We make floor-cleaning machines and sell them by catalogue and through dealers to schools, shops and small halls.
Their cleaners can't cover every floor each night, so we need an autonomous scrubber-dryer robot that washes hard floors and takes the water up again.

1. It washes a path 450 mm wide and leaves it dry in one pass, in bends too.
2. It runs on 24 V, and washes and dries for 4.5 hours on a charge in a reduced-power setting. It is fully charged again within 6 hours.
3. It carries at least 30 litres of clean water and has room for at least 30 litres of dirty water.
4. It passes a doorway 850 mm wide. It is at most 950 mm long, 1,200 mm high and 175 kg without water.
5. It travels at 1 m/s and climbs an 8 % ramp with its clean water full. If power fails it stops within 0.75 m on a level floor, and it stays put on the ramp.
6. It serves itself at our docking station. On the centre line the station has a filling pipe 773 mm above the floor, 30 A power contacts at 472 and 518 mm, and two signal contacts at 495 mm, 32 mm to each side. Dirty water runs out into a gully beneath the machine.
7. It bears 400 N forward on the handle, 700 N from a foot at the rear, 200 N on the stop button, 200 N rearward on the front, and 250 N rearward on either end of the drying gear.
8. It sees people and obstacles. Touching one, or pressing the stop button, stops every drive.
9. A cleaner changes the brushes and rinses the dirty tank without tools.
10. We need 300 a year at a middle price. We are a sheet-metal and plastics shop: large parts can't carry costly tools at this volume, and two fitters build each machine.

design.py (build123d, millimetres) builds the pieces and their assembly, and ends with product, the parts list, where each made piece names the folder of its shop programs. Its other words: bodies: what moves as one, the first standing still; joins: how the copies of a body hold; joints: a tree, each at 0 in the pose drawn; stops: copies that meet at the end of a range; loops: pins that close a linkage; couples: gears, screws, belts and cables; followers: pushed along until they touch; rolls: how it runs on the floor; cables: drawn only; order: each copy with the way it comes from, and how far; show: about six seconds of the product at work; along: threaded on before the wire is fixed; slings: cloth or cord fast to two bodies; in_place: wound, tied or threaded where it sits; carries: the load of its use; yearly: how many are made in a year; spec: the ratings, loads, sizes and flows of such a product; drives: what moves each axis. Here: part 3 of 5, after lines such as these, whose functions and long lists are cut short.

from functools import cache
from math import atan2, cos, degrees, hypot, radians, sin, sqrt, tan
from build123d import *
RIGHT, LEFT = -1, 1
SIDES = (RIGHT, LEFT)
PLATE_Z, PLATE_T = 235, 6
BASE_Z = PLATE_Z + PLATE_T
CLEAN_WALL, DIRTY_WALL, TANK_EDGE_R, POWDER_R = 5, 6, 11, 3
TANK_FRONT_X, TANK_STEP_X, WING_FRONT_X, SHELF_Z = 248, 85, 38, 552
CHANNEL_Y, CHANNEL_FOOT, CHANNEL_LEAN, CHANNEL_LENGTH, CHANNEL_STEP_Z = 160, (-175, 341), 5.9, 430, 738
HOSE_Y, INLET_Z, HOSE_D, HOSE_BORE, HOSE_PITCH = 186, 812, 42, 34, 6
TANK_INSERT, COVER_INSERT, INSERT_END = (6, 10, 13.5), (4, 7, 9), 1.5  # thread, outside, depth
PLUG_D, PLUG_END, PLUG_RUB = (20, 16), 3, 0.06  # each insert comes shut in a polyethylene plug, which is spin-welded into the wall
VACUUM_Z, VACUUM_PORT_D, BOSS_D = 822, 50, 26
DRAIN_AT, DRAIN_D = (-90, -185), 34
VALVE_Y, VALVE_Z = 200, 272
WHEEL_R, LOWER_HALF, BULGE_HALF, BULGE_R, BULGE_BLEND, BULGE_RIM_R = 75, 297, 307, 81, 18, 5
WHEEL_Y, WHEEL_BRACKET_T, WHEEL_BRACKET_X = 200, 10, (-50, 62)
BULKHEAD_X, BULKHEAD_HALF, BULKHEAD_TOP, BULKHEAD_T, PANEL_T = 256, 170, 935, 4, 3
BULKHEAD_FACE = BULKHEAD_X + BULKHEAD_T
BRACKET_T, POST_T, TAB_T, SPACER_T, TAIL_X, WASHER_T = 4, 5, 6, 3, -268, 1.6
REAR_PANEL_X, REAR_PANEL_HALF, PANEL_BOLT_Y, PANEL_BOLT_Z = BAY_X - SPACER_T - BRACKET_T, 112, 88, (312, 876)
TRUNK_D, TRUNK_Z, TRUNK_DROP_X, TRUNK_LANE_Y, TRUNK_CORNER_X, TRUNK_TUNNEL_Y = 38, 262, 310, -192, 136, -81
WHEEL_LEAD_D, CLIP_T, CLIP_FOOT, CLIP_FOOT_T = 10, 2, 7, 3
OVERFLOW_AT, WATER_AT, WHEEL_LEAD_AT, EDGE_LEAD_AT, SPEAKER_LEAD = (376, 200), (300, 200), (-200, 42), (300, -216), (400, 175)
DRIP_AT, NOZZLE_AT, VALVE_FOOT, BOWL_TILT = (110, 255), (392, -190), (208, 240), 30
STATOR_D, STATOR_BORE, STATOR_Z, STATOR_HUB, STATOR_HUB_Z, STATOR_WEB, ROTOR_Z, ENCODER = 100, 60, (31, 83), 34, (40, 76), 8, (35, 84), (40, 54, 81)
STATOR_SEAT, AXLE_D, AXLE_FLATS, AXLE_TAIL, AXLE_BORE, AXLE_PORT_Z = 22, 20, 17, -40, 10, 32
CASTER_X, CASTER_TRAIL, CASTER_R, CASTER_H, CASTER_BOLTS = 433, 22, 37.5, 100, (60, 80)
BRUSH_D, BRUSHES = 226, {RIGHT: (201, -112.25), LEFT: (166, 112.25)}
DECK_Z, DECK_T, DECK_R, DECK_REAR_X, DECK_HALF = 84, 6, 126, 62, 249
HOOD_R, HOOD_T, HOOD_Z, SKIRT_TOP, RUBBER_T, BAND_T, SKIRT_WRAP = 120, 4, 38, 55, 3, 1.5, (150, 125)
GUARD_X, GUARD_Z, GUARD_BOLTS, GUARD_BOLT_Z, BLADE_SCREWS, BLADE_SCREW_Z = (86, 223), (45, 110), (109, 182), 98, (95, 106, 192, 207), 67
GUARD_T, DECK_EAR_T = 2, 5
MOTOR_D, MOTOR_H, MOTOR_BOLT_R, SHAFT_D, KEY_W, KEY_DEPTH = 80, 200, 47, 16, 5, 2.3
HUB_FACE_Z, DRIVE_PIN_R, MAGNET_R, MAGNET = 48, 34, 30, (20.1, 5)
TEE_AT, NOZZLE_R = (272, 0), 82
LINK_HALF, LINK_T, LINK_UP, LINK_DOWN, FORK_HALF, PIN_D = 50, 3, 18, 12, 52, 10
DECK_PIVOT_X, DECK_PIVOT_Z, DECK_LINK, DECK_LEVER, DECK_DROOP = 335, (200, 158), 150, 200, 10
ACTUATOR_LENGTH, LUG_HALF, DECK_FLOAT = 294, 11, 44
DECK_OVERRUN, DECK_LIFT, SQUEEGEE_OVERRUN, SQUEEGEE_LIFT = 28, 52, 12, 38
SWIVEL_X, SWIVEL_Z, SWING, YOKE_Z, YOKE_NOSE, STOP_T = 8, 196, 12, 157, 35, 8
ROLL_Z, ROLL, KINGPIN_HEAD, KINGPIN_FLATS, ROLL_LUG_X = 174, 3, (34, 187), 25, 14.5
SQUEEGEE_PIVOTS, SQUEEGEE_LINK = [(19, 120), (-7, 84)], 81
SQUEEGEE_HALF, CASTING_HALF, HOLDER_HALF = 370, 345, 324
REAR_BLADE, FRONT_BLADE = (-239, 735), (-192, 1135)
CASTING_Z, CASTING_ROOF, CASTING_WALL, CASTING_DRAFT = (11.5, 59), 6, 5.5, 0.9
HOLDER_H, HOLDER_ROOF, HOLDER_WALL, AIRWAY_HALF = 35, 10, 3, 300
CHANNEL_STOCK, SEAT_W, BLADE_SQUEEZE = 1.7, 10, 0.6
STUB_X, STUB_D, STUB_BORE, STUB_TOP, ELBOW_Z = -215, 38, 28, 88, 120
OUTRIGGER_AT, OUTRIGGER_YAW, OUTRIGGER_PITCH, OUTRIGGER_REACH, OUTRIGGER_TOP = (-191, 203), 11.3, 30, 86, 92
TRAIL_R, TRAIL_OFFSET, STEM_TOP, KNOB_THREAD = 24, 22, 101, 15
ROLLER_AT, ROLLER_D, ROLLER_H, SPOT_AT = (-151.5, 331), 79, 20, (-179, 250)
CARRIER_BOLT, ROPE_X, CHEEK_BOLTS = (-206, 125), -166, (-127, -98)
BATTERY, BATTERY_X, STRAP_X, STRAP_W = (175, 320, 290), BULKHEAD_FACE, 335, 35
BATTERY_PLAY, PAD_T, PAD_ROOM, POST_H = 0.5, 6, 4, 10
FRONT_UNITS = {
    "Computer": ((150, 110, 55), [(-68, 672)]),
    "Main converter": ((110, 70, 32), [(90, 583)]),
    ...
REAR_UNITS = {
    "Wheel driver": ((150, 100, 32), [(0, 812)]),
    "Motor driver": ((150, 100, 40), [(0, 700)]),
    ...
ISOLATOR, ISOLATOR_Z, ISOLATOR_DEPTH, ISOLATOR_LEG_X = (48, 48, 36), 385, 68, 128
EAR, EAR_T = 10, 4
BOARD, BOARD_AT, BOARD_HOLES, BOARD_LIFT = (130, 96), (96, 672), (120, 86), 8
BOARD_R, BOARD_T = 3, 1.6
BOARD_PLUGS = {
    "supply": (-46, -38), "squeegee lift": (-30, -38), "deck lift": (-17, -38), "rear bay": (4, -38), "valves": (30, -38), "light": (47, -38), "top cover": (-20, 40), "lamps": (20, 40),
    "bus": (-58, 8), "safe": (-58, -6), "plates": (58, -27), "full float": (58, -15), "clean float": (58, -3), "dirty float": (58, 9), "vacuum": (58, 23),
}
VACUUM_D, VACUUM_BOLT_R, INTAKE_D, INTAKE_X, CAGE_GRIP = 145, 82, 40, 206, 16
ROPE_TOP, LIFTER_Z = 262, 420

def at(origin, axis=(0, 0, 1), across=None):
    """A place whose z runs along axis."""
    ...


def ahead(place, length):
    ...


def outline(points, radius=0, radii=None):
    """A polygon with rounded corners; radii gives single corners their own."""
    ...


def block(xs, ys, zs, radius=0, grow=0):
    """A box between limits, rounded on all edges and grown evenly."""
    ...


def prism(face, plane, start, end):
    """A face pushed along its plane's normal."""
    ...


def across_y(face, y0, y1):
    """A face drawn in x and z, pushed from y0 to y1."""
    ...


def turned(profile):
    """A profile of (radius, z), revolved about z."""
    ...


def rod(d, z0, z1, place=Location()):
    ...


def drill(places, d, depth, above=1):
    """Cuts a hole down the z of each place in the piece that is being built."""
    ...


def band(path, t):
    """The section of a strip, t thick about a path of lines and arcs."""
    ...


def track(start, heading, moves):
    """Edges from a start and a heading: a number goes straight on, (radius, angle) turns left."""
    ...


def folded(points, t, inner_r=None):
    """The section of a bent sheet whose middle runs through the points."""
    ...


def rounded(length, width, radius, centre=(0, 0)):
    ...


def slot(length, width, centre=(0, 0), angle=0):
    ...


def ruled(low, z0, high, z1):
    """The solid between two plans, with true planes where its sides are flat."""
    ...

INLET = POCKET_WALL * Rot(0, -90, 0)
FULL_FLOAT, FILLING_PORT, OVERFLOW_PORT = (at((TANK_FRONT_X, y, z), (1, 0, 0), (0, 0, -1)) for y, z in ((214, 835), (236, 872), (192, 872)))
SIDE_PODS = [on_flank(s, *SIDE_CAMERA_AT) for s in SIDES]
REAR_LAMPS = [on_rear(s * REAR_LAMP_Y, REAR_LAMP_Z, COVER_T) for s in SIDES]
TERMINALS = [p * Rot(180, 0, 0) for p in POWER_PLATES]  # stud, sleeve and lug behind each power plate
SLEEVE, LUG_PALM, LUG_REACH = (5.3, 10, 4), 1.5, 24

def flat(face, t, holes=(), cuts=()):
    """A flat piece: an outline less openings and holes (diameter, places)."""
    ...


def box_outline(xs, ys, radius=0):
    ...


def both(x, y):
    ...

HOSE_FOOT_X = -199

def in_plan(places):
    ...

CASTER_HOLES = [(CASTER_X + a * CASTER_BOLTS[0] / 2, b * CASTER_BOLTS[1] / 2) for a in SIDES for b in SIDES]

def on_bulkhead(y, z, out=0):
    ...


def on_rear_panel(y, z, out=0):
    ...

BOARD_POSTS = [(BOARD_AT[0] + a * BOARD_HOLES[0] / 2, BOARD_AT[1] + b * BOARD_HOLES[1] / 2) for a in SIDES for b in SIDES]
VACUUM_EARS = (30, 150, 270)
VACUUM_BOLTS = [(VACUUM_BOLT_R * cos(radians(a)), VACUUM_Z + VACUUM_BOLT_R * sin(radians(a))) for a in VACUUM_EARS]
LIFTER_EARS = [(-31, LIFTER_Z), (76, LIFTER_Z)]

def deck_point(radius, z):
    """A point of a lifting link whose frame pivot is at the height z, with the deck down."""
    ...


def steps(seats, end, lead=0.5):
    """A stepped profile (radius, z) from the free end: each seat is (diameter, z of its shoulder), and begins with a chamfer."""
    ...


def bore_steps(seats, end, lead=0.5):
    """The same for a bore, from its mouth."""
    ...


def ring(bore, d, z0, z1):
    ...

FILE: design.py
# ---------------------------------------------------------------- casters, about their swivel axis; the wheel trails toward -x


def make_caster_plate():
    with BuildPart() as plate:
        add(prism(rounded(CASTER_BOLTS[0] + 20, CASTER_BOLTS[1] + 20, 8), Plane.XY, CASTER_H - 4, CASTER_H))
        add([rod(48, 88.1, CASTER_H - 4), rod(12, 83, 89), rod(20, 81, 83.9)])
        drill([Pos(x - CASTER_X, y, CASTER_H) for x, y in CASTER_HOLES], 9, 5)
    return plate.part


def wheel_axis(trail, radius):
    return at((-trail, 0, radius), (0, 1, 0))


def make_caster_fork():
    side_view = outline([(-CASTER_TRAIL - 16, 21), (-CASTER_TRAIL + 11, 21), (22, 74), (22, 88), (-24, 88), (-CASTER_TRAIL - 16, 45)], radii={0: 13, 1: 13})
    with BuildPart() as fork:
        add(across_y(side_view, -31, 31))
        add(block((-60, 60), (-28, 28), (0, 84)), mode=Mode.SUBTRACT)
        drill([Pos(0, 0, 88)], 12.1, 5)
        add([rod(10, -31, 31, wheel_axis(CASTER_TRAIL, CASTER_R)), wheel_axis(CASTER_TRAIL, CASTER_R) * hexagon(14, -35, -31), wheel_axis(CASTER_TRAIL, CASTER_R) * hexagon(14, 31, 35)])
    return fork.part


def make_caster_wheel():
    r = CASTER_R
    half = [(5.05, 27.7), (12, 27.7), (12, 24), (26, 24), (26, 27), (r - 4, 27), (r, 22), (r, 8), (r - 4, 3), (12, 3)]
    return turned(half + [(a, -b) for a, b in half[::-1]])


def make_trail_stem():
    return turned([(0, 52), (6, 52), (6, 54.9), (4, 54.9), (4, 58.1), (16, 58.1), (16, 61), (14.5, 62), (16, 63), (16, 65), (7, 67), (4, 67), (4, STEM_TOP), (0, STEM_TOP)])


def make_trail_fork():
    side_view = outline([(-TRAIL_OFFSET - 8, 18), (-TRAIL_OFFSET + 9, 18), (4, 50), (14, 52), (14, 58), (-TRAIL_OFFSET - 8, 58)], radii={0: 3, 1: 5})
    with BuildPart() as fork:
        add(across_y(side_view, -13, 13))
        add(block((-60, 60), (-10.5, 10.5), (0, 55)), mode=Mode.SUBTRACT)
        drill([Pos(0, 0, 58)], 8.1, 4)
        add(rod(6, -15, 15, wheel_axis(TRAIL_OFFSET, TRAIL_R)))
    return fork.part


def make_trail_wheel():
    return turned([(3.05, -10.2), (TRAIL_R - 1.5, -10.2), (TRAIL_R, -8.5), (TRAIL_R, 8.5), (TRAIL_R - 1.5, 10.2), (3.05, 10.2)])


# ---------------------------------------------------------------- scrub deck and its lift

DECK_TOP = DECK_Z + DECK_T
DECK_PINS = [deck_point(DECK_LINK, z) for z in DECK_PIVOT_Z]
DECK_FRONT = degrees(atan2(BRUSHES[LEFT][1] - BRUSHES[RIGHT][1], BRUSHES[LEFT][0] - BRUSHES[RIGHT][0]))
MOTOR_BOLTS = [(x + MOTOR_BOLT_R * cos(radians(a)), y + MOTOR_BOLT_R * sin(radians(a))) for x, y in BRUSHES.values() for a in (45, 135, 225, 315)]
NOZZLES = [(x + NOZZLE_R, y) for x, y in BRUSHES.values()]
TEE_SCREW = (TEE_AT[0] - 22, TEE_AT[1])


def make_deck_plate():
    with BuildSketch() as plan:
        with Locations(*BRUSHES.values()):
            Circle(DECK_R)
        Polygon(*[(x + s * DECK_R * sin(radians(DECK_FRONT)), y - s * DECK_R * cos(radians(DECK_FRONT))) for s, sides in ((1, SIDES), (-1, SIDES[::-1])) for x, y in (BRUSHES[k] for k in sides)], align=None)
        add(box_outline((GUARD_X[0] + 10, GUARD_X[1] - 25), (-DECK_HALF, DECK_HALF), 3))
        add(box_outline((0, DECK_REAR_X), (-DECK_HALF, DECK_HALF)), mode=Mode.SUBTRACT)
    return flat(plan.sketch, DECK_T, [(42, list(BRUSHES.values())), (6, MOTOR_BOLTS), (10, NOZZLES), (5, [TEE_SCREW])])


def make_deck_cheek():
    x, z = DECK_PINS[0]
    return flat(outline([(x - 34, DECK_TOP), (x + 34, DECK_TOP), (x + 13, z + 13), (x - 13, z + 13)], radii={2: 10, 3: 10}), BRACKET_T, [(PIN_D, DECK_PINS)])


def make_deck_ear():
    side_view = outline([(GUARD_X[0] + 12, DECK_TOP), (GUARD_X[1] - 27, DECK_TOP), (GUARD_X[1] - 27, GUARD_Z[1]), (GUARD_X[0] + 12, GUARD_Z[1])], radii={2: 3, 3: 3})
    return flat(side_view, DECK_EAR_T, [(5, [(x, GUARD_BOLT_Z) for x in GUARD_BOLTS])])


def skirt_path(radius):
    """Round the right brush, across the front and round the left one."""
    heading, tail = DECK_FRONT - SKIRT_WRAP[0], 26
    start = Vector(BRUSHES[RIGHT]) + Vector(-tail, -radius).rotate(Axis.Z, heading)
    return track(start, heading, [tail, (radius, SKIRT_WRAP[0]), (Vector(BRUSHES[LEFT]) - Vector(BRUSHES[RIGHT])).length, (radius, SKIRT_WRAP[1]), tail])


def skirt_screws(radius):
    path, z = skirt_path(radius), Vector(0, 0, (HOOD_Z + SKIRT_TOP) / 2)
    return [at(path[k] @ u + z, (path[k] % u).cross(Axis.Z.direction)) for k, u in ((0, 0.5), (2, 0.1), (2, 0.5), (2, 0.9), (4, 0.5))]


def skirt_strip(radius, t, z0, z1, hole):
    with BuildPart() as strip:
        add(prism(band(skirt_path(radius + t / 2), t), Plane.XY, z0, z1))
        drill(skirt_screws(radius + t), hole, t + 1)
    return strip.part


def make_hood():
    return skirt_strip(HOOD_R, HOOD_T, HOOD_Z, DECK_Z, 4)


def make_front_skirt():
    return skirt_strip(HOOD_R + HOOD_T, RUBBER_T, 1, SKIRT_TOP, 4.5)


def make_skirt_band():
    return skirt_strip(HOOD_R + HOOD_T + RUBBER_T, BAND_T, HOOD_Z + 1, SKIRT_TOP, 4.5)


BLADE_HOLES = [(x, BLADE_SCREW_Z) for x in BLADE_SCREWS]


def make_blade_guard():
    return flat(box_outline(GUARD_X, GUARD_Z, 2), GUARD_T, [(5.5, [(x, GUARD_BOLT_Z) for x in GUARD_BOLTS]), (4.5, BLADE_HOLES)])


def make_side_blade():
    x0, x1 = GUARD_X[0] - 7, GUARD_X[1] + 5
    return flat(outline([(x0, 19), (x0 + 45, 24), (x1, 25), (x1, DECK_Z - 0.5), (x0, DECK_Z - 4)], 1), RUBBER_T, [(4.5, BLADE_HOLES)])


def make_blade_strip():
    return flat(box_outline(GUARD_X, (BLADE_SCREW_Z - 8, BLADE_SCREW_Z + 8), 2), BRACKET_T, [(4, BLADE_HOLES)])


def make_brush_motor():
    """A planetary gearmotor standing on the deck plate."""
    r = MOTOR_D / 2
    with BuildPart() as motor:
        add(turned([(13, -DECK_T), (20.9, -DECK_T), (20.9, 0), (r, 0), (r, 58), (r - 2, 58), (r - 2, 62), (r, 62), (r, MOTOR_H - 4), (r - 4, MOTOR_H), (0, MOTOR_H), (0, 30), (13, 30)]))
        with BuildSketch():
            RectangleRounded(MOTOR_D + 4, MOTOR_D + 4, 8)
            Circle(r - 1, mode=Mode.SUBTRACT)
        extrude(amount=8)
        with Locations((0, 0, 4)), PolarLocations(MOTOR_BOLT_R, 4, 45):
            Cylinder(6.6 / 2, 8, mode=Mode.SUBTRACT)
    return motor.part


BRUSH_HUB_TOP = DECK_Z - 2


def make_brush_shaft():
    with BuildPart() as shaft:
        add([rod(25.9, BRUSH_HUB_TOP, DECK_TOP + 29.9), rod(SHAFT_D - 0.03, HUB_FACE_Z + 4, BRUSH_HUB_TOP)])
        add(block((0, SHAFT_D / 2 + 2), (-KEY_W / 2 + 0.02, KEY_W / 2 - 0.02), (HUB_FACE_Z + 8, BRUSH_HUB_TOP - 3)))
    return shaft.part


BRUSH_HUB_OUT = steps([(36, HUB_FACE_Z + 12), (88, HUB_FACE_Z)], BRUSH_HUB_TOP)
DRIVE_PINS = [Rot(0, 0, a) * Location((DRIVE_PIN_R, 0, HUB_FACE_Z), (180, 0, 0)) for a in (0, 120, 240)]
MAGNETS = [Rot(0, 0, a) * Location((MAGNET_R, 0, HUB_FACE_Z), (180, 0, 0)) for a in (60, 180, 300)]
HUB_SET_SCREW = at((18, 0, HUB_FACE_Z + 23), (1, 0, 0))


def make_brush_hub():
    """Keyed to the gearmotor; three pins drive the brush and three magnets hold it up."""
    with BuildPart() as hub:
        add(turned([*BRUSH_HUB_OUT, (SHAFT_D / 2, HUB_FACE_Z), (SHAFT_D / 2, BRUSH_HUB_TOP - 0.5), (SHAFT_D / 2 + 0.5, BRUSH_HUB_TOP)]))
        add(block((0, SHAFT_D / 2 + KEY_DEPTH), (-KEY_W / 2, KEY_W / 2), (0, DECK_Z)), mode=Mode.SUBTRACT)
        drill(DRIVE_PINS, 8, 13)
        drill(MAGNETS, *MAGNET)
        drill([HUB_SET_SCREW], 5, 9)
    return hub.part


def make_brush():
    """A trough under the nozzle catches the water."""
    r, trough = BRUSH_D / 2, [(NOZZLE_R + 10, 43), (NOZZLE_R + 10, 36), (NOZZLE_R - 12, 36), (NOZZLE_R - 12, 46)]
    with BuildPart() as brush:
        add(turned([(62, 0), (r, 0), (r - 5, 26), (r - 3, 26), (r - 3, 38), (r - 8, 42), *trough, (50, HUB_FACE_Z), (15, HUB_FACE_Z), (15, 34), (58, 26)]))
        drill([p * Rot(180, 0, 0) for p in DRIVE_PINS], 8.5, 9)
        with Locations((0, 0, 30)), PolarLocations(NOZZLE_R, 8):
            Cylinder(6, 70, mode=Mode.SUBTRACT)  # water passes to the bristles
    return brush.part


def link(length, lever=0):
    """A channel with its web on top; it reaches toward -x from a pivot at the origin. A lever carries on to the actuator's pin."""
    y, z = LINK_HALF - LINK_T / 2, LINK_UP - LINK_T / 2
    end, web_end, shoulder, low = (lever or length) + LINK_DOWN, (lever - 26 if lever else length - 10), LINK_UP - 2 * LINK_T - 1, -LINK_DOWN
    side_view = [(LINK_DOWN, low), (LINK_DOWN, shoulder), (-10, shoulder), (-10, LINK_UP + 1), (-web_end, LINK_UP + 1), (-web_end, shoulder), (-end, shoulder), (-end, low)]
    with BuildPart() as channel:
        add(prism(folded([(-y, low), (-y, z), (y, z), (y, low)], LINK_T), Plane.YZ, -end, LINK_DOWN))
        add(across_y(outline(side_view, radii={0: 10, 1: 9, 6: 9, 7: 10}), -2 * LINK_HALF, 2 * LINK_HALF), mode=Mode.INTERSECT)
        for x, d in [(0, PIN_D + 2), (length, PIN_D + 2)] + [(lever, PIN_D)] * bool(lever):
            drill([at((-x, LINK_HALF, 0), (0, 1, 0))], d, 2 * LINK_HALF + 1)
    return channel.part


def make_deck_lever():
    return link(DECK_LINK, DECK_LEVER)


def make_deck_link():
    return link(DECK_LINK)


def make_squeegee_link():
    return link(SQUEEGEE_LINK)


PIN_GRIPS = {"pivot": 2 * (FORK_HALF + BRACKET_T), "lever": 2 * LINK_HALF, "anchor": 2 * (LUG_HALF + BRACKET_T), "roll": 2 * (ROLL_LUG_X + BRACKET_T)}
PIN_GROUND, PIN_HEAD, PIN_END, PIN_LEAD, PIN_PLAY, CLIP_GROOVE = PIN_D - 0.05, (14, 2.5), 5, 1.5, 0.5, (8, 1.1)


def make_pin(kind):
    """A headed pin about the middle of its grip, with a lead-in and a groove for an E-clip."""
    r, half = PIN_GROUND / 2, PIN_GRIPS[kind] / 2
    side, end, (head, head_t) = half + PIN_PLAY, half + PIN_END, PIN_HEAD
    groove = [(r, side), (CLIP_GROOVE[0] / 2, side), (CLIP_GROOVE[0] / 2, side + CLIP_GROOVE[1]), (r, side + CLIP_GROOVE[1])]
    return turned([(0, -half - head_t), (head / 2, -half - head_t), (head / 2, -half), (r, -half), *groove, (r, end - PIN_LEAD), (r - PIN_LEAD, end), (0, end)])


def make_bush(bore, d, length, flange, flange_t):
    """A flanged plain bearing, 0.06 over its seat, with a lead-in at its end and on its flange; the flange stands on z = 0."""
    inner, outer, lead = bore / 2 + 0.02, d / 2 + 0.03, 0.5
    return turned([(inner, -length), (outer - lead, -length), (outer, lead - length), (outer, 0), (flange / 2, 0), (flange / 2, flange_t - lead), (flange / 2 - 2 * lead, flange_t), (inner + lead, flange_t), (inner, flange_t - lead)])


ACTUATOR_BLOCK = (-DECK_FLOAT - 50, -DECK_FLOAT - 14)


def make_deck_actuator():
    """About its upper pin."""
    with BuildPart() as case:
        add([block((-19, 64), (-20, 20), ACTUATOR_BLOCK, 5), across_y(slot(84, 22, (0, -31), 90), 0.7 - LUG_HALF, LUG_HALF - 0.7)])
        add([rod(32, -194, ACTUATOR_BLOCK[0] + 2), rod(38, ACTUATOR_BLOCK[0] - 73, ACTUATOR_BLOCK[0] + 2, Pos(42, 0))])
        drill([at((0, 20, 0), (0, 1, 0))], PIN_D + 0.05, 40)
        drill([Location((0, 0, -194), (180, 0, 0))], 20.1, 131)
    return case.part


def make_deck_rod():
    """About its eye."""
    with BuildPart() as ram:
        add(rod(20, -10, ACTUATOR_LENGTH - 64 - DECK_LIFT))
        drill([at((0, 20, 0), (0, 1, 0))], PIN_D + 0.05, 40)
    return ram.part


# ---------------------------------------------------------------- squeegee and its lift

CASTING_TOP = CASTING_Z[1]
ROOF_Z = CASTING_TOP - CASTING_ROOF
LAND_T = CASTING_ROOF + CHANNEL_STOCK  # the roof as cast, between the blades' seats
OUTRIGGERS = [Location((OUTRIGGER_AT[0], s * OUTRIGGER_AT[1], CASTING_TOP), (0, 0, -s * OUTRIGGER_YAW)) for s in SIDES]
OUTRIGGER_BOLTS = [p * Pos(0, s * OUTRIGGER_PITCH / 2) for p in OUTRIGGERS for s in SIDES]
TRAIL_AXES = [Pos((p * Pos(-OUTRIGGER_REACH, 0)).position.X, (p * Pos(-OUTRIGGER_REACH, 0)).position.Y) for p in OUTRIGGERS]
CARRIER_PINS = [(x - SQUEEGEE_LINK, z) for x, z in SQUEEGEE_PIVOTS]


def blade_x(blade, y, out=0):
    """Where a blade's outer face, moved forward by out, crosses y."""
    return blade[0] + blade[1] - sqrt((blade[1] - out) ** 2 - y**2)


def crescent(wider, half):
    """The plan between the blades' outer faces, made wider on both sides."""
    with BuildSketch() as sketch:
        with BuildLine():
            for blade, out in ((REAR_BLADE, -wider), (FRONT_BLADE, wider)):
                ThreePointArc(*[(blade_x(blade, y, out), y) for y in (-half, 0, half)])
            for y in (-half, half):
                Line((blade_x(REAR_BLADE, y, -wider), y), (blade_x(FRONT_BLADE, y, wider), y))
        make_face()
    face = sketch.face()
    return face if face.normal_at().Z > 0 else -face


@cache
def squeegee_casting():
    """Parted at the underside of its roof, with stock in the blades' channel."""
    low, lean = CASTING_Z[0], CASTING_DRAFT
    parting = crescent(CASTING_WALL, CASTING_HALF)
    with BuildPart() as channel:
        add(ruled(crescent(-CHANNEL_STOCK, CASTING_HALF + 5), low - 1, crescent(-CHANNEL_STOCK - lean, CASTING_HALF + 5), ROOF_Z - CHANNEL_STOCK))
        fillet(channel.edges().group_by(Axis.Z)[-1].sort_by(SortBy.LENGTH)[-2:], 2)
    with BuildPart() as body:
        add(ruled(parting, ROOF_Z, crescent(CASTING_WALL - 0.2, CASTING_HALF - 0.2), CASTING_TOP))
        fillet(body.edges().group_by(Axis.Z)[-1].sort_by(SortBy.LENGTH)[-2:], 3)
        add(ruled(crescent(CASTING_WALL - lean, CASTING_HALF - lean), low, parting, ROOF_Z))
        add(channel, mode=Mode.SUBTRACT)
        with BuildSketch(Plane.XZ):
            add(outline([(0, CASTING_TOP - 1), (STUB_D / 2 + 3, CASTING_TOP - 1), (STUB_D / 2 + 3, CASTING_TOP), (STUB_D / 2 + 0.3, CASTING_TOP), (STUB_D / 2 - 0.3, STUB_TOP), (0, STUB_TOP)], radii={3: 2}).moved(Pos(STUB_X, 0)))
        revolve(axis=Axis((STUB_X, 0, 0), (0, 0, 1)))
        add(Pos(STUB_X, 0) * turned([(0, ROOF_Z - 3), (STUB_BORE / 2 - 0.6, ROOF_Z - 3), (STUB_BORE / 2 + 0.6, STUB_TOP + 1), (0, STUB_TOP + 1)]), mode=Mode.SUBTRACT)
        add([Pos(x, y, CASTING_TOP) * turned([(0, -1), (8.5, -1), (9.5, 1), (0, 1)]) for x, y in both(*SPOT_AT)], mode=Mode.SUBTRACT)
    return body.part


SQUEEGEE_TAPS = [Pos(x, y, CASTING_TOP) for x, y in both(*CARRIER_BOLT)]
ROLLERS = [Pos(x, y, CASTING_TOP) for x, y in both(*ROLLER_AT)]


def make_squeegee_body():
    """A seat for each blade is milled along wall and roof."""
    end = CASTING_HALF + SEAT_W
    with BuildPart() as body:
        add(squeegee_casting())
        for shape, out in ((REAR_BLADE, SEAT_W / 2), (FRONT_BLADE, -SEAT_W / 2)):
            seat = Edge.make_three_point_arc(*[(blade_x(shape, y, out), y) for y in (-end, 0, end)])
            add(prism(band([seat], SEAT_W), Plane.XY, 0, ROOF_Z), mode=Mode.SUBTRACT)
        drill(OUTRIGGER_BOLTS + ROLLERS, 6.6, LAND_T + 1)
        drill(SQUEEGEE_TAPS, 6, LAND_T + 1)
    return body.part


def blade(shape, out):
    """A rubber strip with 12 mm straight ends, rolled about the blade's centre."""
    radius, centre, end = shape[1] - out, shape[0] + shape[1], 12
    angle = degrees(atan2(SQUEEGEE_HALF, sqrt(radius**2 - SQUEEGEE_HALF**2)) - end / radius)
    start = Vector(centre, 0) + Vector(-radius, end).rotate(Axis.Z, -angle)
    return prism(band(track(start, -90 - angle, [end, (radius, 2 * angle), end]), RUBBER_T), Plane.XY, 0, ROOF_Z)


def make_rear_blade():
    return blade(REAR_BLADE, RUBBER_T / 2)


def make_front_blade():
    centre = Pos(sum(FRONT_BLADE), 0)
    with BuildPart() as strip:
        add(blade(FRONT_BLADE, -RUBBER_T / 2))
        add([centre * Rot(0, 0, 4 * k) * block((-FRONT_BLADE[1] - 9, -FRONT_BLADE[1] + 9), (-3, 3), (-1, 7)) for k in range(-4, 5)], mode=Mode.SUBTRACT)  # notches let the water in
    return strip.part


HOLDER_TOP = CASTING_TOP - LAND_T
HOLDER_HOLES = [(6.6, in_plan(OUTRIGGER_BOLTS + SQUEEGEE_TAPS)), (STUB_BORE - 2, [(STUB_X, 0)])]


def holder_plan():
    return crescent(BLADE_SQUEEZE - RUBBER_T, HOLDER_HALF)


def airway_plan():
    with BuildSketch() as plan:
        add(crescent(BLADE_SQUEEZE - RUBBER_T - HOLDER_WALL, AIRWAY_HALF))
        fillet(plan.vertices(), 5.2)
    return plan.sketch


def make_blade_holder():
    """Drawn up into the casting, it squeezes both blades by a fifth against the walls, and backs them against the suction down to 16 mm over the floor."""
    with BuildPart() as holder:
        add(flat(holder_plan(), HOLDER_H, HOLDER_HOLES))
        add(prism(airway_plan(), Plane.XY, 0, HOLDER_H - HOLDER_ROOF), mode=Mode.SUBTRACT)
    return holder.part


def make_outrigger():
    t, reach, rise = BRACKET_T, OUTRIGGER_REACH, OUTRIGGER_TOP - CASTING_TOP
    plan = outline([(17, -29), (17, 29), (-40, 29), (-reach - 14, 13), (-reach - 14, -13), (-40, -29)], radii={0: 3, 1: 3, 3: 12, 4: 12})
    with BuildPart() as bracket:
        add(across_y(folded([(17, t / 2), (-27, t / 2), (-27, rise - t / 2), (-reach - 14, rise - t / 2)], t), -30, 30))
        add(prism(plan, Plane.XY, -1, rise + 1), mode=Mode.INTERSECT)
        drill([Pos(0, s * OUTRIGGER_PITCH / 2, t) for s in SIDES], 6.6, t + 1)
        drill([Pos(-reach, 0, rise)], 8, t + 1)
    return bracket.part


def make_star_knob():
    with BuildPart() as knob:
        with BuildSketch(Plane.XY.offset(6.5)):
            Circle(17)
            with PolarLocations(19.5, 6):
                Circle(6, mode=Mode.SUBTRACT)
            fillet(vertices(), 2)
        extrude(amount=11)
        add(rod(16, 0.5, 7))
        drill([Rot(180, 0, 0)], 8, KNOB_THREAD)
    return knob.part


ROLLER_IN = bore_steps([(ROLLER_D - 10, ROLLER_H - 1.5), (46, ROLLER_H - 2.5), (26, ROLLER_H - 3.5), (10.3, 0)], ROLLER_H, 0.5)
ROLLER_OUT = steps([(ROLLER_D, 0)], ROLLER_H, 1)


def make_roller():
    return turned(ROLLER_OUT + ROLLER_IN[::-1])


def make_carrier():
    half = [(-186, 50), (-220, 82), (-216, 146), (-172, 146), (-78, FORK_HALF + 8)]
    holes = [(6.6, both(*CARRIER_BOLT) + [(ROPE_X, 0)]), (9, [(x, 0) for x in CHEEK_BOLTS])]
    return flat(outline(half + [(x, -y) for x, y in half[::-1]], 8), BRACKET_T, holes)


CARRIER_TOP = CASTING_TOP + BRACKET_T


def make_carrier_fork():
    t, (x0, z0), (x1, z1) = PANEL_T, *CARRIER_PINS
    y, z = FORK_HALF + BRACKET_T - t / 2, CARRIER_TOP + t / 2
    side_view = outline([(-138, CARRIER_TOP - 1), (x1 + 3, CARRIER_TOP - 1), (x1 + 3, CARRIER_TOP + 9), (x1 + 13, z1 - 3), (x0 + 16, z0), (x0 + 2, z0 + 20), (-116, CARRIER_TOP + 9), (-138, CARRIER_TOP + 9)], radii={4: 10, 5: 10})
    with BuildPart() as fork:
        add(prism(folded([(-y, z0 + 20), (-y, z), (y, z), (y, z0 + 20)], t), Plane.YZ, -140, x0 + 20))
        add(across_y(side_view, -2 * FORK_HALF, 2 * FORK_HALF), mode=Mode.INTERSECT)
        drill([at((x, 2 * FORK_HALF, z), (0, 1, 0)) for x, z in CARRIER_PINS], PIN_D, 4 * FORK_HALF)
        drill([Pos(x, 0, CARRIER_TOP + t) for x in CHEEK_BOLTS], 9, t + 1)
    return fork.part


def make_yoke():
    t, (x0, z0), (x1, z1) = BRACKET_T, *SQUEEGEE_PIVOTS
    y, z, rear, front = FORK_HALF + t / 2, YOKE_Z + t / 2, SWIVEL_X - 20, SWIVEL_X + YOKE_NOSE
    side_view = outline([(x1 - 13, z1 - 12), (x1 + 13, z1 - 12), (x0 + 15, z0), (front, z - 14), (front, z + t), (rear, z + t), (rear, z - 14), (x1 - 13, z1 + 12)], radii={0: 10, 1: 10})
    with BuildPart() as yoke:
        add(prism(folded([(-y, z1 - 12), (-y, z), (y, z), (y, z1 - 12)], t), Plane.YZ, x1 - 15, front))
        add(across_y(side_view, -2 * FORK_HALF, 2 * FORK_HALF), mode=Mode.INTERSECT)
        drill([at((x, 2 * FORK_HALF, z), (0, 1, 0)) for x, z in SQUEEGEE_PIVOTS], PIN_D, 4 * FORK_HALF)
    return yoke.part


YOKE_TOP = YOKE_Z + BRACKET_T
ROLL_AXIS = at((SWIVEL_X, 0, ROLL_Z), (-1, 0, 0), (0, 1, 0))
KINGPIN_FOOT = round(YOKE_TOP + KINGPIN_HEAD[0] / 2 * tan(radians(ROLL)), 1)  # the yoke meets its rim at each end of the roll
BOSS_Z = (KINGPIN_HEAD[1] + 2.1, 221)
KINGPIN_GROOVE = BOSS_Z[1] + 1.6
KINGPIN_END = KINGPIN_GROOVE + 5

KINGPIN_JOURNAL = steps([(19.92, KINGPIN_HEAD[1]), (KINGPIN_HEAD[0], KINGPIN_FOOT)], KINGPIN_END, 1)
BOSS_OUT, BOSS_IN = steps([(30, BOSS_Z[0])], BOSS_Z[1]), bore_steps([(23, BOSS_Z[0])], BOSS_Z[1])


def make_kingpin():
    """The yoke rolls on a pin through its head, so that the squeegee lies flat while a wheel rides up."""
    d, top = KINGPIN_HEAD
    with BuildPart() as kingpin:
        add(turned([(0, KINGPIN_END), *KINGPIN_JOURNAL, (0, KINGPIN_FOOT)]))
        add(ring(15, 22, KINGPIN_GROOVE, KINGPIN_GROOVE + 1.6), mode=Mode.SUBTRACT)
        add([block((s * KINGPIN_FLATS / 2, s * d), (-d, d), (YOKE_TOP, top + 1)) for s in SIDES], mode=Mode.SUBTRACT)
        drill([at((d / 2, 0, ROLL_Z), (1, 0, 0))], PIN_D + 2, d)
    return kingpin.part


def make_roll_lug():
    return flat(outline([(-20, YOKE_TOP), (20, YOKE_TOP), (10, ROLL_Z + 11), (-10, ROLL_Z + 11)], radii={2: 8, 3: 8}), BRACKET_T, [(PIN_D, [(0, ROLL_Z)])])


def make_swivel_boss():
    return turned(BOSS_OUT + BOSS_IN[::-1])


def make_eye_bolt():
    """With the ferrule of the lifting rope on its eye."""
    with BuildPart() as eye:
        add([rod(6, -13, 0), rod(14, 0, 3), rod(7, 19, 31)])
        with Locations(Location((0, 0, 11), (90, 0, 0))):
            Torus(7.5, 2.2)
    return eye.part


def make_squeegee_actuator():
    """Foot-mounted on the rear panel, its rod over the rope's eye."""
    axis = Pos(ROPE_X, 0)
    with BuildPart() as case:
        add([block((ROPE_X - 19, REAR_PANEL_X), (-24, 69), (LIFTER_Z - 18, LIFTER_Z + 18)), rod(32, ROPE_TOP + 55, LIFTER_Z, axis), rod(38, LIFTER_Z - 90, LIFTER_Z, axis * Pos(0, 44))])
        add(block((REAR_PANEL_X - EAR_T, REAR_PANEL_X), (LIFTER_EARS[0][0] - 6, LIFTER_EARS[1][0] + 6), (LIFTER_Z - 12, LIFTER_Z + 12)))
        drill([on_rear_panel(*p, EAR_T) for p in LIFTER_EARS], 4.5, 4)
        drill([axis * Location((0, 0, ROPE_TOP + 55), (180, 0, 0))], 20.1, 100)
    return case.part


def make_squeegee_rod():
    with BuildPart() as ram:
        add(rod(20, -10, 154 - SQUEEGEE_LIFT))
        drill([at((0, 20, 0), (0, 1, 0))], 8, 40)
    return ram.part


# ---------------------------------------------------------------- hoses and plumbing


def corrugated(points, ways):
    """A ribbed hose along a spline, with smooth cuffs."""
    path = Edge.make_spline([Vector(p) for p in points], [Vector(w).normalized() for w in ways])
    count = 2 * round(path.length / HOSE_PITCH)
    planes, across = [], (path % 0).cross(Vector(1, 2, 3)).normalized()
    for k in range(count + 1):
        way = path % (k / count)
        across = (across - way * across.dot(way)).normalized()
        planes.append(Plane(path @ (k / count), x_dir=across, z_dir=way))
    ribs = [Wire.make_circle(HOSE_D / 2 - 2 * (k % 2), p) for k, p in enumerate(planes) if 5 < k < count - 5 or k % 2 == 0]
    bore = [Wire.make_circle(HOSE_BORE / 2, p) for p in planes[:-1:4] + planes[-1:]]
    skins = [Solid.make_loft(wires, ruled=True).faces() for wires in (ribs, bore)]
    ends = [Face(ribs[k], [bore[k]]) for k in (0, -1)]
    return Solid(Shell([f for faces in skins for f in faces if f.geom_type != GeomType.PLANE] + ends))


def elbow(radius, first, second, spigot=0):
    """A rubber elbow that starts up z and turns toward x; it ends in a cuff for the hose. With a spigot it starts in a hole, without one on a stub."""
    path = Plane.XZ * Wire(track((0, 0), 90, [first, (radius, -90), second]))
    end = at((radius + second, 0, first + radius), (1, 0, 0))
    with BuildPart() as part:
        with BuildSketch():
            Circle(HOSE_D / 2)
            Circle(HOSE_BORE / 2 - 1, mode=Mode.SUBTRACT)
        sweep(path=path)
        add(end * turned([(HOSE_BORE / 2, -2), (HOSE_D / 2 + 2.5, -2), (HOSE_D / 2 + 2.5, 16), (HOSE_D / 2 - 0.3, 16), (HOSE_D / 2 - 0.3, 0), (HOSE_BORE / 2, 0)]))
        add(ring(HOSE_BORE - 2, HOSE_D - 2.6, -spigot, 0) if spigot else turned([(STUB_D / 2 - 0.6, -18), (HOSE_D / 2 + 1, -18), (HOSE_D / 2 + 1, 2), (HOSE_BORE / 2, 2), (HOSE_BORE / 2, 0), (STUB_D / 2 - 0.6, 0)]))
    return part.part


def make_inlet_elbow():
    return elbow(24, 2.5, 6, 30)


def make_squeegee_elbow():
    return elbow(24, ELBOW_Z - STUB_TOP - 24, 6)


INLET_ELBOW, SQUEEGEE_ELBOW = INLET * Rot(0, 0, 180), Location((STUB_X, 0, STUB_TOP), (0, 0, -90))
DRAIN_Z, DRAIN_TOP = 190, (-154, HOSE_Y, 835)  # above the highest water
EXHAUST_AT, EXHAUST_SPIGOT, EXHAUST_FOOT = (34, -48), 92, (272, 250)


def make_suction_hose():
    cuff = Plane(INLET_ELBOW * at((30, 0, 26.5), (1, 0, 0)))
    top = [cuff.from_local_coords((0, 0, z)) for z in (40, 20, 0)]
    points = [(STUB_X, -30, ELBOW_Z), (STUB_X, -50, ELBOW_Z), (-221, -115, ELBOW_Z - 2), (-207, -172, 158), (HOSE_FOOT_X, -HOSE_Y, PLATE_Z), (-200, -HOSE_Y, 345), (-180, -HOSE_Y - 3, 560), *top]
    return corrugated(points, [(0, -1, 0), -cuff.z_dir])


def make_drain_hose():
    """From the recovery tank's sump under the frame and up the left flank."""
    x, y = DRAIN_AT
    points = [(x, y + 22, DRAIN_Z), (x, y + 60, DRAIN_Z), (x - 3, 50, DRAIN_Z), (-116, 138, 170), (-165, HOSE_Y - 2, 147), (-201, HOSE_Y, 185), (HOSE_FOOT_X, HOSE_Y, 250), (-200, HOSE_Y, 345), (-180, HOSE_Y, 555), (-166, HOSE_Y, 690), DRAIN_TOP]
    return corrugated(points, [(0, 1, 0), (tan(radians(CHANNEL_LEAN)), 0, 1)])


def make_drain_spigot():
    """About the hole in the tank's floor; a clamp holds the hose behind its barb."""
    drop, nozzle, r = BASE_Z - DRAIN_Z, at((0, 0, DRAIN_Z - BASE_Z), (0, 1, 0)), HOSE_BORE / 2 + 0.9
    with BuildPart() as spigot:
        add([rod(DRAIN_D, 0, DIRTY_WALL), rod(HOSE_D + 2, -drop - 22, 0), nozzle * turned([(0, 0), (r, 0), (r, 36), (r + 0.8, 36), (r - 1, 42), (0, 42)])])
        add([rod(26, -drop - 15, DIRTY_WALL), rod(24, 0, 43, nozzle)], mode=Mode.SUBTRACT)
    return spigot.part


def make_hose_clamp():
    r = HOSE_D / 2 - 0.3
    with BuildPart() as clamp:
        add([ring(2 * r, 2 * r + 1.4, 0, 9), block((r + 0.3, r + 8), (-8, 8), (0, 9), 1), at((r + 4.3, 8, 4.5), (0, 1, 0)) * hexagon(7, 0, 5)])
    return clamp.part


def make_drain_cap():
    return turned([(0, -16), (HOSE_BORE / 2 - 1, -16), (HOSE_BORE / 2 + 0.7, -13), (HOSE_BORE / 2 + 0.7, 0), (HOSE_D / 2 + 1, 0), (HOSE_D / 2 + 1, 10), (8, 12), (8, 22), (0, 22)])


def make_hose_clip():
    """The hose runs along its y."""
    centre = (0, HOSE_Y - CHANNEL_Y)
    with BuildPart() as clip:
        with BuildSketch(Plane.XZ):
            with Locations(centre):
                Circle(HOSE_D / 2 + 1.5)
            with Locations((0, 3)):
                Rectangle(14, 6)
            with Locations(centre):
                Circle(HOSE_D / 2 - 0.3, mode=Mode.SUBTRACT)
            with Locations((0, centre[1] + 21)):
                Rectangle(60, 20, mode=Mode.SUBTRACT)
        extrude(amount=8, both=True)
        drill([Pos(0, 0, 2)], 4.5, 3)
        add(rod(9, 2, 9), mode=Mode.SUBTRACT)
    return clip.part


G_HALF, G_PITCH, BOSS_H, OUTLET_H = 21, 1.814, 8, 6  # G1/2 pipe thread


def make_tank_boss():
    return turned([(G_HALF / 2, -CLEAN_WALL), (BOSS_D / 2, -CLEAN_WALL), (BOSS_D / 2, 0), (18, 0), (17, BOSS_H), (G_HALF / 2, BOSS_H)])


def make_tank_outlet():
    return turned([(6, -CLEAN_WALL), (BOSS_D / 2, -CLEAN_WALL), (BOSS_D / 2, 0), (18, 0), (17, OUTLET_H), (G_HALF / 2, OUTLET_H), (G_HALF / 2, OUTLET_H + 10), (6, OUTLET_H + 10)])


def valve(length, *more, union=False):
    """An in-line body along z, female G1/2 at its far end; x is up. It begins with a male thread below z = 0, or with a union nut, which is tightened while the body stands still."""
    with BuildPart() as body:
        add([hexagon(27, 0, 12), rod(24, 12, 15), hexagon(27, 15, length), *more] if union else [rod(G_HALF, -10, 0), hexagon(27, 0, length), *more])
        drill([Pos(0, 0, length)], 12, length + 11)
        drill([Pos(0, 0, length)], G_HALF, 12)
        if union:
            drill([Rot(180, 0, 0)], G_HALF, 10)
    return body.part


VALVE_LENGTHS, DRAIN_VALVE_LENGTH = {"hand": 40, "filter": 52, "ball": 50, "solenoid": 44}, 54


def make_hand_valve():
    return valve(VALVE_LENGTHS["hand"], rod(12, 0, 26, at((0, 0, 22), (1, 0, 0))), block((26, 32), (-6, 6), (14, 50), 2), union=True)


def make_water_filter():
    """Its bowl points up toward the left door, and unscrews through it."""
    bowl = at((0, 0, VALVE_LENGTHS["filter"] / 2), (sin(radians(BOWL_TILT)), -cos(radians(BOWL_TILT)), 0))
    return valve(VALVE_LENGTHS["filter"], bowl * turned([(0, -16), (20, -16), (20, 18), (22, 18), (22, 26), (20, 26), (18, 70), (0, 72)]))


def ball_valve(length, union=False):
    return valve(length, rod(16, 0, 22, at((0, 0, length - 26), (1, 0, 0))), block((20, 62), (-22, 22), (length - 49, length - 1), 4), union=union)


def make_ball_valve():
    return ball_valve(VALVE_LENGTHS["ball"])


def make_drain_valve():
    return ball_valve(DRAIN_VALVE_LENGTH, True)


def make_solenoid_valve():
    drop, z = BASE_Z - VALVE_Z, VALVE_LENGTHS["solenoid"] / 2
    with BuildPart() as body:
        add(valve(VALVE_LENGTHS["solenoid"], rod(32, 0, 50, at((0, 0, z), (1, 0, 0))), block((drop, -8), (-10, 10), (z - 9, z + 9)), block((drop, drop + 4), (VALVE_Y - VALVE_FOOT[1] - 8, 10), (z - 9, z + 9))))
        drill([at((drop + 4, VALVE_Y - VALVE_FOOT[1], z), (1, 0, 0))], 6.6, 5)
    return body.part


def barb(hose, z):
    """A tail for a hose of that bore, from z on."""
    r = hose / 2
    return turned([(0, z), (r - 0.04 * hose, z), (r - 0.04 * hose, z + 9), (r + 0.04 * hose, z + 9), (r - 0.06 * hose, z + 15), (0, z + 15)])


def make_hose_barb(hose=12):
    with BuildPart() as fitting:
        add([rod(G_HALF, -10, 0), hexagon(24, 0, 6), barb(hose, 6)])
        drill([Pos(0, 0, 21)], round(hose * 2 / 3), 32)
    return fitting.part


ELBOW_H = 18


def make_barbed_elbow(hose):
    """Its tail points along x."""
    tail, bore = at((0, 0, ELBOW_H), (1, 0, 0)), round(hose * 0.72)
    with BuildPart() as fitting:
        add([rod(G_HALF, -10, 0), hexagon(24, 0, 6), rod(G_HALF, 6, ELBOW_H + 11), rod(0.92 * hose, 0, 13, tail), tail * barb(hose, 13)])
        add([rod(14.5, -11, ELBOW_H + 8), rod(bore, 0, 29, tail)], mode=Mode.SUBTRACT)
    return fitting.part


def make_fill_coupling():
    """Its lip seals on the station's pipe, and its non-return valve keeps the hose full."""
    with BuildPart() as coupling:
        add([rod(30, 0, 9), rod(G_HALF, -16, 0), Rot(180, 0, 0) * barb(12, 16)])
        add(turned([(0, 10), (13, 10), (6, 2), (6, -12), (4, -12), (4, -32), (0, -32)]), mode=Mode.SUBTRACT)
    return coupling.part


def make_float_switch():
    with BuildPart() as switch:
        add([rod(G_HALF, -14, 0), hexagon(24, 0, 8), rod(10, -34, -14), rod(17, -78, -34)])
    return switch.part


def make_deck_nozzle():
    with BuildPart() as nozzle:
        add([rod(10, -8, 0), hexagon(13, 0, 5), rod(8, 5, 18)])
        drill([Pos(0, 0, 18)], 5, 27)
    return nozzle.part


def make_deck_tee():
    across = at((0, 0, 10), (0, 1, 0))
    with BuildPart() as tee:
        add([block((-29, 13), (-11, 11), (0, 4)), block((-13, 13), (-11, 11), (0, 20), 3), rod(8, -26, 26, across), rod(11, 0, 28, at((0, 0, 10), (1, 0, 0)))])
        add([rod(5, -27, 27, across), rod(7, 0, 29, at((0, 0, 10), (1, 0, 0)))], mode=Mode.SUBTRACT)
        drill([Pos(TEE_SCREW[0] - TEE_AT[0], 0, 4)], 5.5, 5)
    return tee.part


def make_vacuum_motor():
    """Its intake tube reaches through the bulkhead and 36 mm into the tank, whose wall can slide along it."""
    r, tube, mouth, (out, down) = VACUUM_D / 2, INTAKE_D / 2, INTAKE_X - BULKHEAD_FACE, EXHAUST_AT
    with BuildPart() as motor:
        add(turned([(18, mouth), (tube - 1, mouth), (tube, mouth + 2), (tube, -BULKHEAD_T), (31, -BULKHEAD_T), (31, 0), (r, 0), (r, 56), (r - 8, 62), (43, 66), (43, 142), (36, 150), (0, 150), (0, 45), (18, 45)]))
        add([Rot(0, 0, a) * prism(slot(36, 18, (VACUUM_BOLT_R - 9, 0)), Plane.XY, 0, POST_T) for a in VACUUM_EARS])
        exhaust = at((0, down, out), (1, 0, 0))
        add(rod(HOSE_BORE + 1.8, 0, EXHAUST_SPIGOT, exhaust))
        drill([ahead(exhaust, EXHAUST_SPIGOT)], 31, EXHAUST_SPIGOT + 15)
        drill([at((0, down, out - 2), (0, -1, 0))], 30, -down, 0)
        drill([Pos(y, z - VACUUM_Z, POST_T) for y, z in VACUUM_BOLTS], 4.5, POST_T + 1)
    return motor.part


def make_exhaust_hose():
    """It takes the motor's damp air past the electronics and out through the frame plate."""
    x, z = BULKHEAD_FACE + EXHAUST_AT[0], VACUUM_Z + EXHAUST_AT[1]
    points = [(x, EXHAUST_SPIGOT - 22, z), (x, EXHAUST_SPIGOT, z), (302, 132, z), (316, 172, z - 4), (318, 215, 740), (303, 241, 660), (283, 249, 500), (*EXHAUST_FOOT, 290), (*EXHAUST_FOOT, PLATE_Z + 0.5)]
    return corrugated(points, [(0, 1, 0), (0, 0, -1)])


def make_debris_bag():
    """A mesh sock whose elastic collar grips the inlet's spigot inside the tank."""
    neck = HOSE_D / 2 - 2
    with BuildPart() as bag:
        add(turned([(neck, -14), (neck + 2, -14), (neck + 2, -30), (29, -44), (29, -140), (0, -140), (0, -139), (28, -139), (28, -45), (neck, -31)]))
        with Locations((0, 0, -92)), PolarLocations(29, 12):
            Box(6, 3, 80, mode=Mode.SUBTRACT)
    return bag.part


def make_intake_seal():
    """A lip grommet in the tank's wall, which grips the motor's tube all round."""
    r, lip, back = VACUUM_PORT_D / 2, INTAKE_D / 2 - 0.6, -DIRTY_WALL
    return turned([(lip + 2.5, 3), (r + 5, 3), (r + 5, 0), (r + 0.2, 0), (r + 0.2, back), (r + 1.5, back), (r - 1, back - 4), (lip, back - 4), (lip, -1)])


def make_float_cage():
    """The ball shut-off and air filter, pushed onto the motor's tube; z runs from the tube's mouth toward the motor, y up."""
    cage = at((0, 0, -31), (0, -1, 0))
    with BuildPart() as part:
        add([rod(INTAKE_D + 6, -31, CAGE_GRIP), rod(60, -30, 80, cage)])
        add([rod(INTAKE_D - 0.08, 0, CAGE_GRIP), rod(36, -31, 0), rod(52, -24, 76, cage)], mode=Mode.SUBTRACT)
        add([cage * Rot(0, 0, a) * block((-40, 40), (-5, 5), (34, 70)) for a in (0, 45, 90, 135)], mode=Mode.SUBTRACT)
    return part.part


# ---------------------------------------------------------------- electrical units


def make_unit(size):
    """A boxed unit with a screw ear on each side."""
    width, height, depth = size
    with BuildPart() as unit:
        add([prism(rounded(width, height, 3), Plane.XY, 0, depth), prism(rounded(width + 2 * EAR, min(height - 8, 24), 3), Plane.XY, 0, EAR_T)])
        drill([Pos(s * (width + EAR) / 2, 0, EAR_T) for s in SIDES], 4.5, EAR_T + 1)
    return unit.part


def make_isolator():
    """A surface-mounted battery switch with its knob."""
    depth = ISOLATOR[2]
    with BuildPart() as switch:
        add([make_unit(ISOLATOR), rod(40, depth, depth + 6), block((-5, 5), (-20, 20), (depth + 3, depth + 22), 2)])
    return switch.part


def make_cable_clip(d):
    """A P-clip; the cables run along x."""
    centre = (0, d / 2 + CLIP_T)
    with BuildPart() as clip:
        with BuildSketch(Plane.YZ):
            with Locations(centre):
                Circle(d / 2 + CLIP_T)
            Rectangle(d / 2 + CLIP_FOOT + 6, CLIP_FOOT_T, align=Align.MIN)
            with Locations(centre):
                Circle(d / 2 - 0.01, mode=Mode.SUBTRACT)
        extrude(amount=6.5, both=True)
        drill([Pos(0, d / 2 + CLIP_FOOT, CLIP_FOOT_T)], 5.3, CLIP_FOOT_T + 1)
    return clip.part


BATTERY_POSTS = [(BATTERY_X + BATTERY[0] - 30, s * 120) for s in SIDES]
POST_Z = BASE_Z + BATTERY[2] + POST_H


def make_battery():
    with BuildPart() as battery:
        add(prism(rounded(*BATTERY[:2], 8, (BATTERY_X + BATTERY[0] / 2, 0)), Plane.XY, 0, BATTERY[2]))
        add([rod(18, BATTERY[2], BATTERY[2] + POST_H, Pos(*p)) for p in BATTERY_POSTS])
    return battery.part


def make_grommet(d, t=PLATE_T):
    """Pushed up into a hole in a wall."""
    r = d / 2
    return turned([(r - 1.5, -1.5), (r + 3, -1.5), (r + 3, 0), (r + 0.4, 0), (r + 0.4, t - 1), (r - 0.5, t), (r - 1.5, t)])


def make_controller_board():
    return flat(rounded(*BOARD, BOARD_R), BOARD_T, [(3.2, [(y - BOARD_AT[0], z - BOARD_AT[1]) for y, z in BOARD_POSTS])])


# ---------------------------------------------------------------- standard parts

HEX = {4: 7, 5: 8, 6: 10, 8: 13, 20: 30, G_HALF: 27, 22: 27, 40: 46}
KEY = {3: 2.5, 4: 3, 5: 4, 6: 5, 8: 6}


def hexagon(flats, z0, z1):
    with BuildPart() as part:
        with BuildSketch(Plane.XY.offset(z0)):
            RegularPolygon(flats / 2, 6, major_radius=False)
        extrude(amount=z1 - z0)
    return part.part


def screw(d, length, head, key, depth):
    top = head[-1][1]
    with BuildPart() as part:
        add(turned([(0, -length), (0.39 * d, -length), (d / 2, 0.11 * d - length), (d / 2, 0), *head, (0, top)]))
        add(hexagon(key, top - depth, top + 1), mode=Mode.SUBTRACT)
    return part.part


def make_cap_screw(d, length):
    r = {3: 5.5, 4: 7, 5: 8.5, 6: 10, 8: 13}[d] / 2
    return screw(d, length, [(r, 0), (r, 0.9 * d), (0.9 * r, d)], KEY[d], 0.55 * d)


def make_button_screw(d, length):
    r, h = {4: 7.6, 5: 9.5, 6: 10.5, 8: 14}[d] / 2, 0.55 * d
    return screw(d, length, [(r, 0), (r, 0.15 * h), (0.9 * r, 0.4 * h), (0.7 * r, 0.75 * h), (0.45 * r, h)], KEY[d - 1 if d < 8 else 6], 0.6 * h)


def make_tapping_screw(length):
    with BuildPart() as part:
        add(turned([(0, -length), (0.3, -length), (1.45, 2.3 - length), (1.45, 0), (2.75, 0), (2.75, 1.4), (1.8, 2.4), (0, 2.4)]))
        add([Rot(0, 0, a) * block((-1.4, 1.4), (-0.3, 0.3), (1.1, 3)) for a in (0, 90)], mode=Mode.SUBTRACT)
    return part.part


def make_closed_insert(d, outside, depth):
    return turned([(d / 2, 0), (outside / 2, 0), (outside / 2, -depth - INSERT_END), (0, -depth - INSERT_END), (0, -depth), (d / 2, -depth)])


def make_weld_plug(d, insert):
    """Moulded round its insert, so that the water meets only welded polyethylene. It is tight in its hole, to rub."""
    r, seat, floor = (d + PLUG_RUB) / 2, insert[1] / 2, -insert[2] - INSERT_END
    return turned([(seat, 0), (r, 0), (r, floor - 1), (r - 2, floor - PLUG_END), (0, floor - PLUG_END), (0, floor), (seat, floor)])


def make_set_screw(d, length):
    with BuildPart() as part:
        add(rod(d, -length, 0))
        add(hexagon(d / 2, -3, 1), mode=Mode.SUBTRACT)
    return part.part


def make_nut(d, height):
    with BuildPart() as nut:
        add(hexagon(HEX[d], 0, height))
        drill([Pos(0, 0, height)], d, height + 1)
    return nut.part


def make_lock_nut(d):
    body, height = {4: (3.2, 5), 5: (4.7, 6.2), 6: (5.2, 7), 8: (6.8, 9.2), 20: (18, 24)}[d]
    with BuildPart() as nut:
        add([hexagon(HEX[d], 0, body), rod(0.94 * HEX[d], body, height)])
        drill([Pos(0, 0, height)], d, height + 1)
    return nut.part


def make_dome_nut():
    with BuildPart() as nut:
        add([hexagon(HEX[6], 0, 4.8), rod(9.5, 4.8, 7.25)])
        with Locations((0, 0, 7.25)):
            Sphere(4.75, 0, 90, align=(Align.CENTER, Align.CENTER, Align.MIN))
        drill([Rot(180, 0, 0)], 6, 7.2)
    return nut.part


def make_e_clip(groove, d, t):
    return flat(rounded(d, d, d / 2 - 0.01), t, [(groove, [(0, 0)])], [box_outline((0, d), (-0.42 * groove, 0.42 * groove))])


# ---------------------------------------------------------------- harness and small hoses

FRONT_RUN, REAR_RUN, UNDER_Z = 345, -195, PLATE_Z - 12
NOSE_RUN, OVER_Z = 452, POST_Z + 30  # leads rise in front of the battery or beside it, and cross above its strap
BOARD_PLACE = on_bulkhead(*BOARD_AT, BOARD_LIFT)
VALVE_X = [WING_FRONT_X + OUTLET_H + sum(list(VALVE_LENGTHS.values())[:k]) for k in range(5)]
DRAIN_ELBOW = at((VALVE_X[0] + DRAIN_VALVE_LENGTH, -VALVE_Y, VALVE_Z), (1, 0, 0), (0, -1, 0))
OVERFLOW_ELBOW = ahead(OVERFLOW_PORT, BOSS_H)
WHEELS = [at((0, s * WHEEL_Y, WHEEL_R), (0, s, 0), (1, 0, 0)) for s in SIDES]
TRUNK_SLOTS = [Vector(radius, 0).rotate(Axis.Z, (k + 0.5) * 360 / count) for radius, count in ((0, 1), (7.4, 6), (14.6, 12)) for k in range(count)]
RED, BLACK, GREY, CLEAR = "#b3261e rubber", "black rubber", "#6d7077 rubber", "clear"


def lead(d, finish, *corners):
    """A cable through corners, each rounded; a name among them says which body carries the corners after it."""
    body, points = "frame", []
    for corner in corners:
        if isinstance(corner, str):
            body = corner
        else:
            points.append((body, Vector(corner)))
    legs = [b[1] - a[1] for a, b in zip(points, points[1:])]
    rooms = [leg.length / (1.02 if k in (0, len(legs) - 1) else 2.04) for k, leg in enumerate(legs)]
    through = [(*points[0], legs[0])]
    for k, (body, point) in enumerate(points[1:-1]):
        back = min(5 * d * tan(radians(legs[k].get_angle(legs[k + 1]) / 2)) + 2, rooms[k], rooms[k + 1])
        through += [(body, point - legs[k].normalized() * back, legs[k]), (body, point + legs[k + 1].normalized() * back, legs[k + 1])]
    through.append((*points[-1], legs[-1]))
    return {"d": d, "finish": finish, "through": [[body, [round(v, 1) for v in p], [round(v, 3) for v in way.normalized()]] for body, p, way in through]}


def twin(*corners):
    """A red and a black wire side by side."""
    return [lead(1.6, finish, *[c if isinstance(c, str) else Vector(c) + Vector(s, s, s) * 0.8 for c in corners]) for s, finish in zip(SIDES, (RED, BLACK))]


def socket(name, dy=0, dz=0, k=0, run=0):
    """From a unit's face out to the plane in which the harness runs."""
    if name in BOARD_PLUGS:
        y, z = (a + b + c for a, b, c in zip(BOARD_AT, BOARD_PLUGS[name], (dy, dz)))
        return [(BULKHEAD_FACE + BOARD_LIFT + 9, y, z), (FRONT_RUN + run, y, z)]
    size, places = (FRONT_UNITS | REAR_UNITS)[name]
    y, z = places[k][0] + dy, places[k][1] + dz
    return [(BULKHEAD_FACE + size[2], y, z), (FRONT_RUN + run, y, z)] if name in FRONT_UNITS else [(REAR_PANEL_X - size[2], y, z), (REAR_RUN + run, y, z)]


def jumper(d, finish, start, end, *via):
    return lead(d, finish, *start, *via, *end[::-1])


def trunk(k):
    """One place in the harness: down beside the bulkhead, back over the frame plate through three clips, under the clean tank and up behind the rear panel."""
    across, up, _ = TRUNK_SLOTS[k]
    lane, corner, tunnel, z = TRUNK_LANE_Y + across, TRUNK_CORNER_X + across, TRUNK_TUNNEL_Y + across, TRUNK_Z + up
    return [(TRUNK_DROP_X - up, lane, OVER_Z), (TRUNK_DROP_X - up, lane, z), (corner, lane, z), (corner, tunnel, z), (REAR_RUN + up, tunnel, z), (REAR_RUN + up, tunnel, 335)]


def spot(place, *local):
    return (place * Pos(*local)).position


def wheel_cables(side):
    """Motor cable and brake lead, through the frame plate, two clips and the axle, and their tails inside the hub."""
    wheel, (x, y), z = WHEELS[side == LEFT], WHEEL_LEAD_AT, PLATE_Z - CLIP_T - WHEEL_LEAD_D / 2
    way = [(x, side * y, 300), (x, side * y, z - 12), (-140, side * y, z), (-50, side * y, z), (-42, side * 110, 205), (-42, side * 110, 115), spot(wheel, 0, 0, -95), spot(wheel, 0, 0, AXLE_PORT_Z)]
    cables = [lead(d, BLACK, *socket("Wheel driver", side * dy, -30), *[Vector(p) + Vector(1, 1, 1) * aside for p in way]) for d, dy, aside in ((6, 50, -1.1), (3, 62, 2.2))]
    tail = lambda reach, out: [spot(wheel, 0, 0, AXLE_PORT_Z + out), spot(wheel, reach, 0, AXLE_PORT_Z + out)]
    return cables + [lead(4, BLACK, *tail(STATOR_BORE / 2, 2.3)), *twin(*tail(22, -1))]


def brush_cable(side):
    x, y = BRUSHES[side]
    back = trunk(4 + (side == LEFT))[:2:-1]
    rise = [(102, back[-1][1], back[-1][2]), (102, back[-1][1], 400)] + [(102, 85, 430)] * (side == LEFT)
    return lead(7, BLACK, *socket("Motor driver", side * 45, -30), *back[:2], *rise, "deck", (x, y, 440), (x, y, DECK_TOP + MOTOR_H))


def side_camera_cable(side):
    pod = SIDE_PODS[side == LEFT]
    return lead(3, GREY, spot(pod, 0, -4, 8), spot(pod, 0, 0, -9), (256, side * 271, 850), (375, side * 190, 822), (365, side * 60, 755), *socket("Computer", side * 20, 35, run=15)[::-1])


def rear_lamp_wires(side):
    place = REAR_LAMPS[side == LEFT]
    return twin(spot(place, 0, 0, -12), spot(place, 0, 0, -30), *socket("Tail connector", side * 6, -10, run=-12)[::-1])


def plate_cable(k):
    """From the lug behind a power plate to the nose connector."""
    lug = ahead(TERMINALS[k], SLEEVE[2] + 4)
    plug, y = socket("Nose connector", 18, 14 * k - 7, run=20), (82, 70)[k]
    return lead(6, (BLACK, RED)[k], spot(lug, LUG_REACH, 0, 0), spot(lug, LUG_REACH + 16, 0, 0), (NOSE_RUN, y, lug.position.Z + 12), (NOSE_RUN, y, plug[0][2]), *plug[::-1])
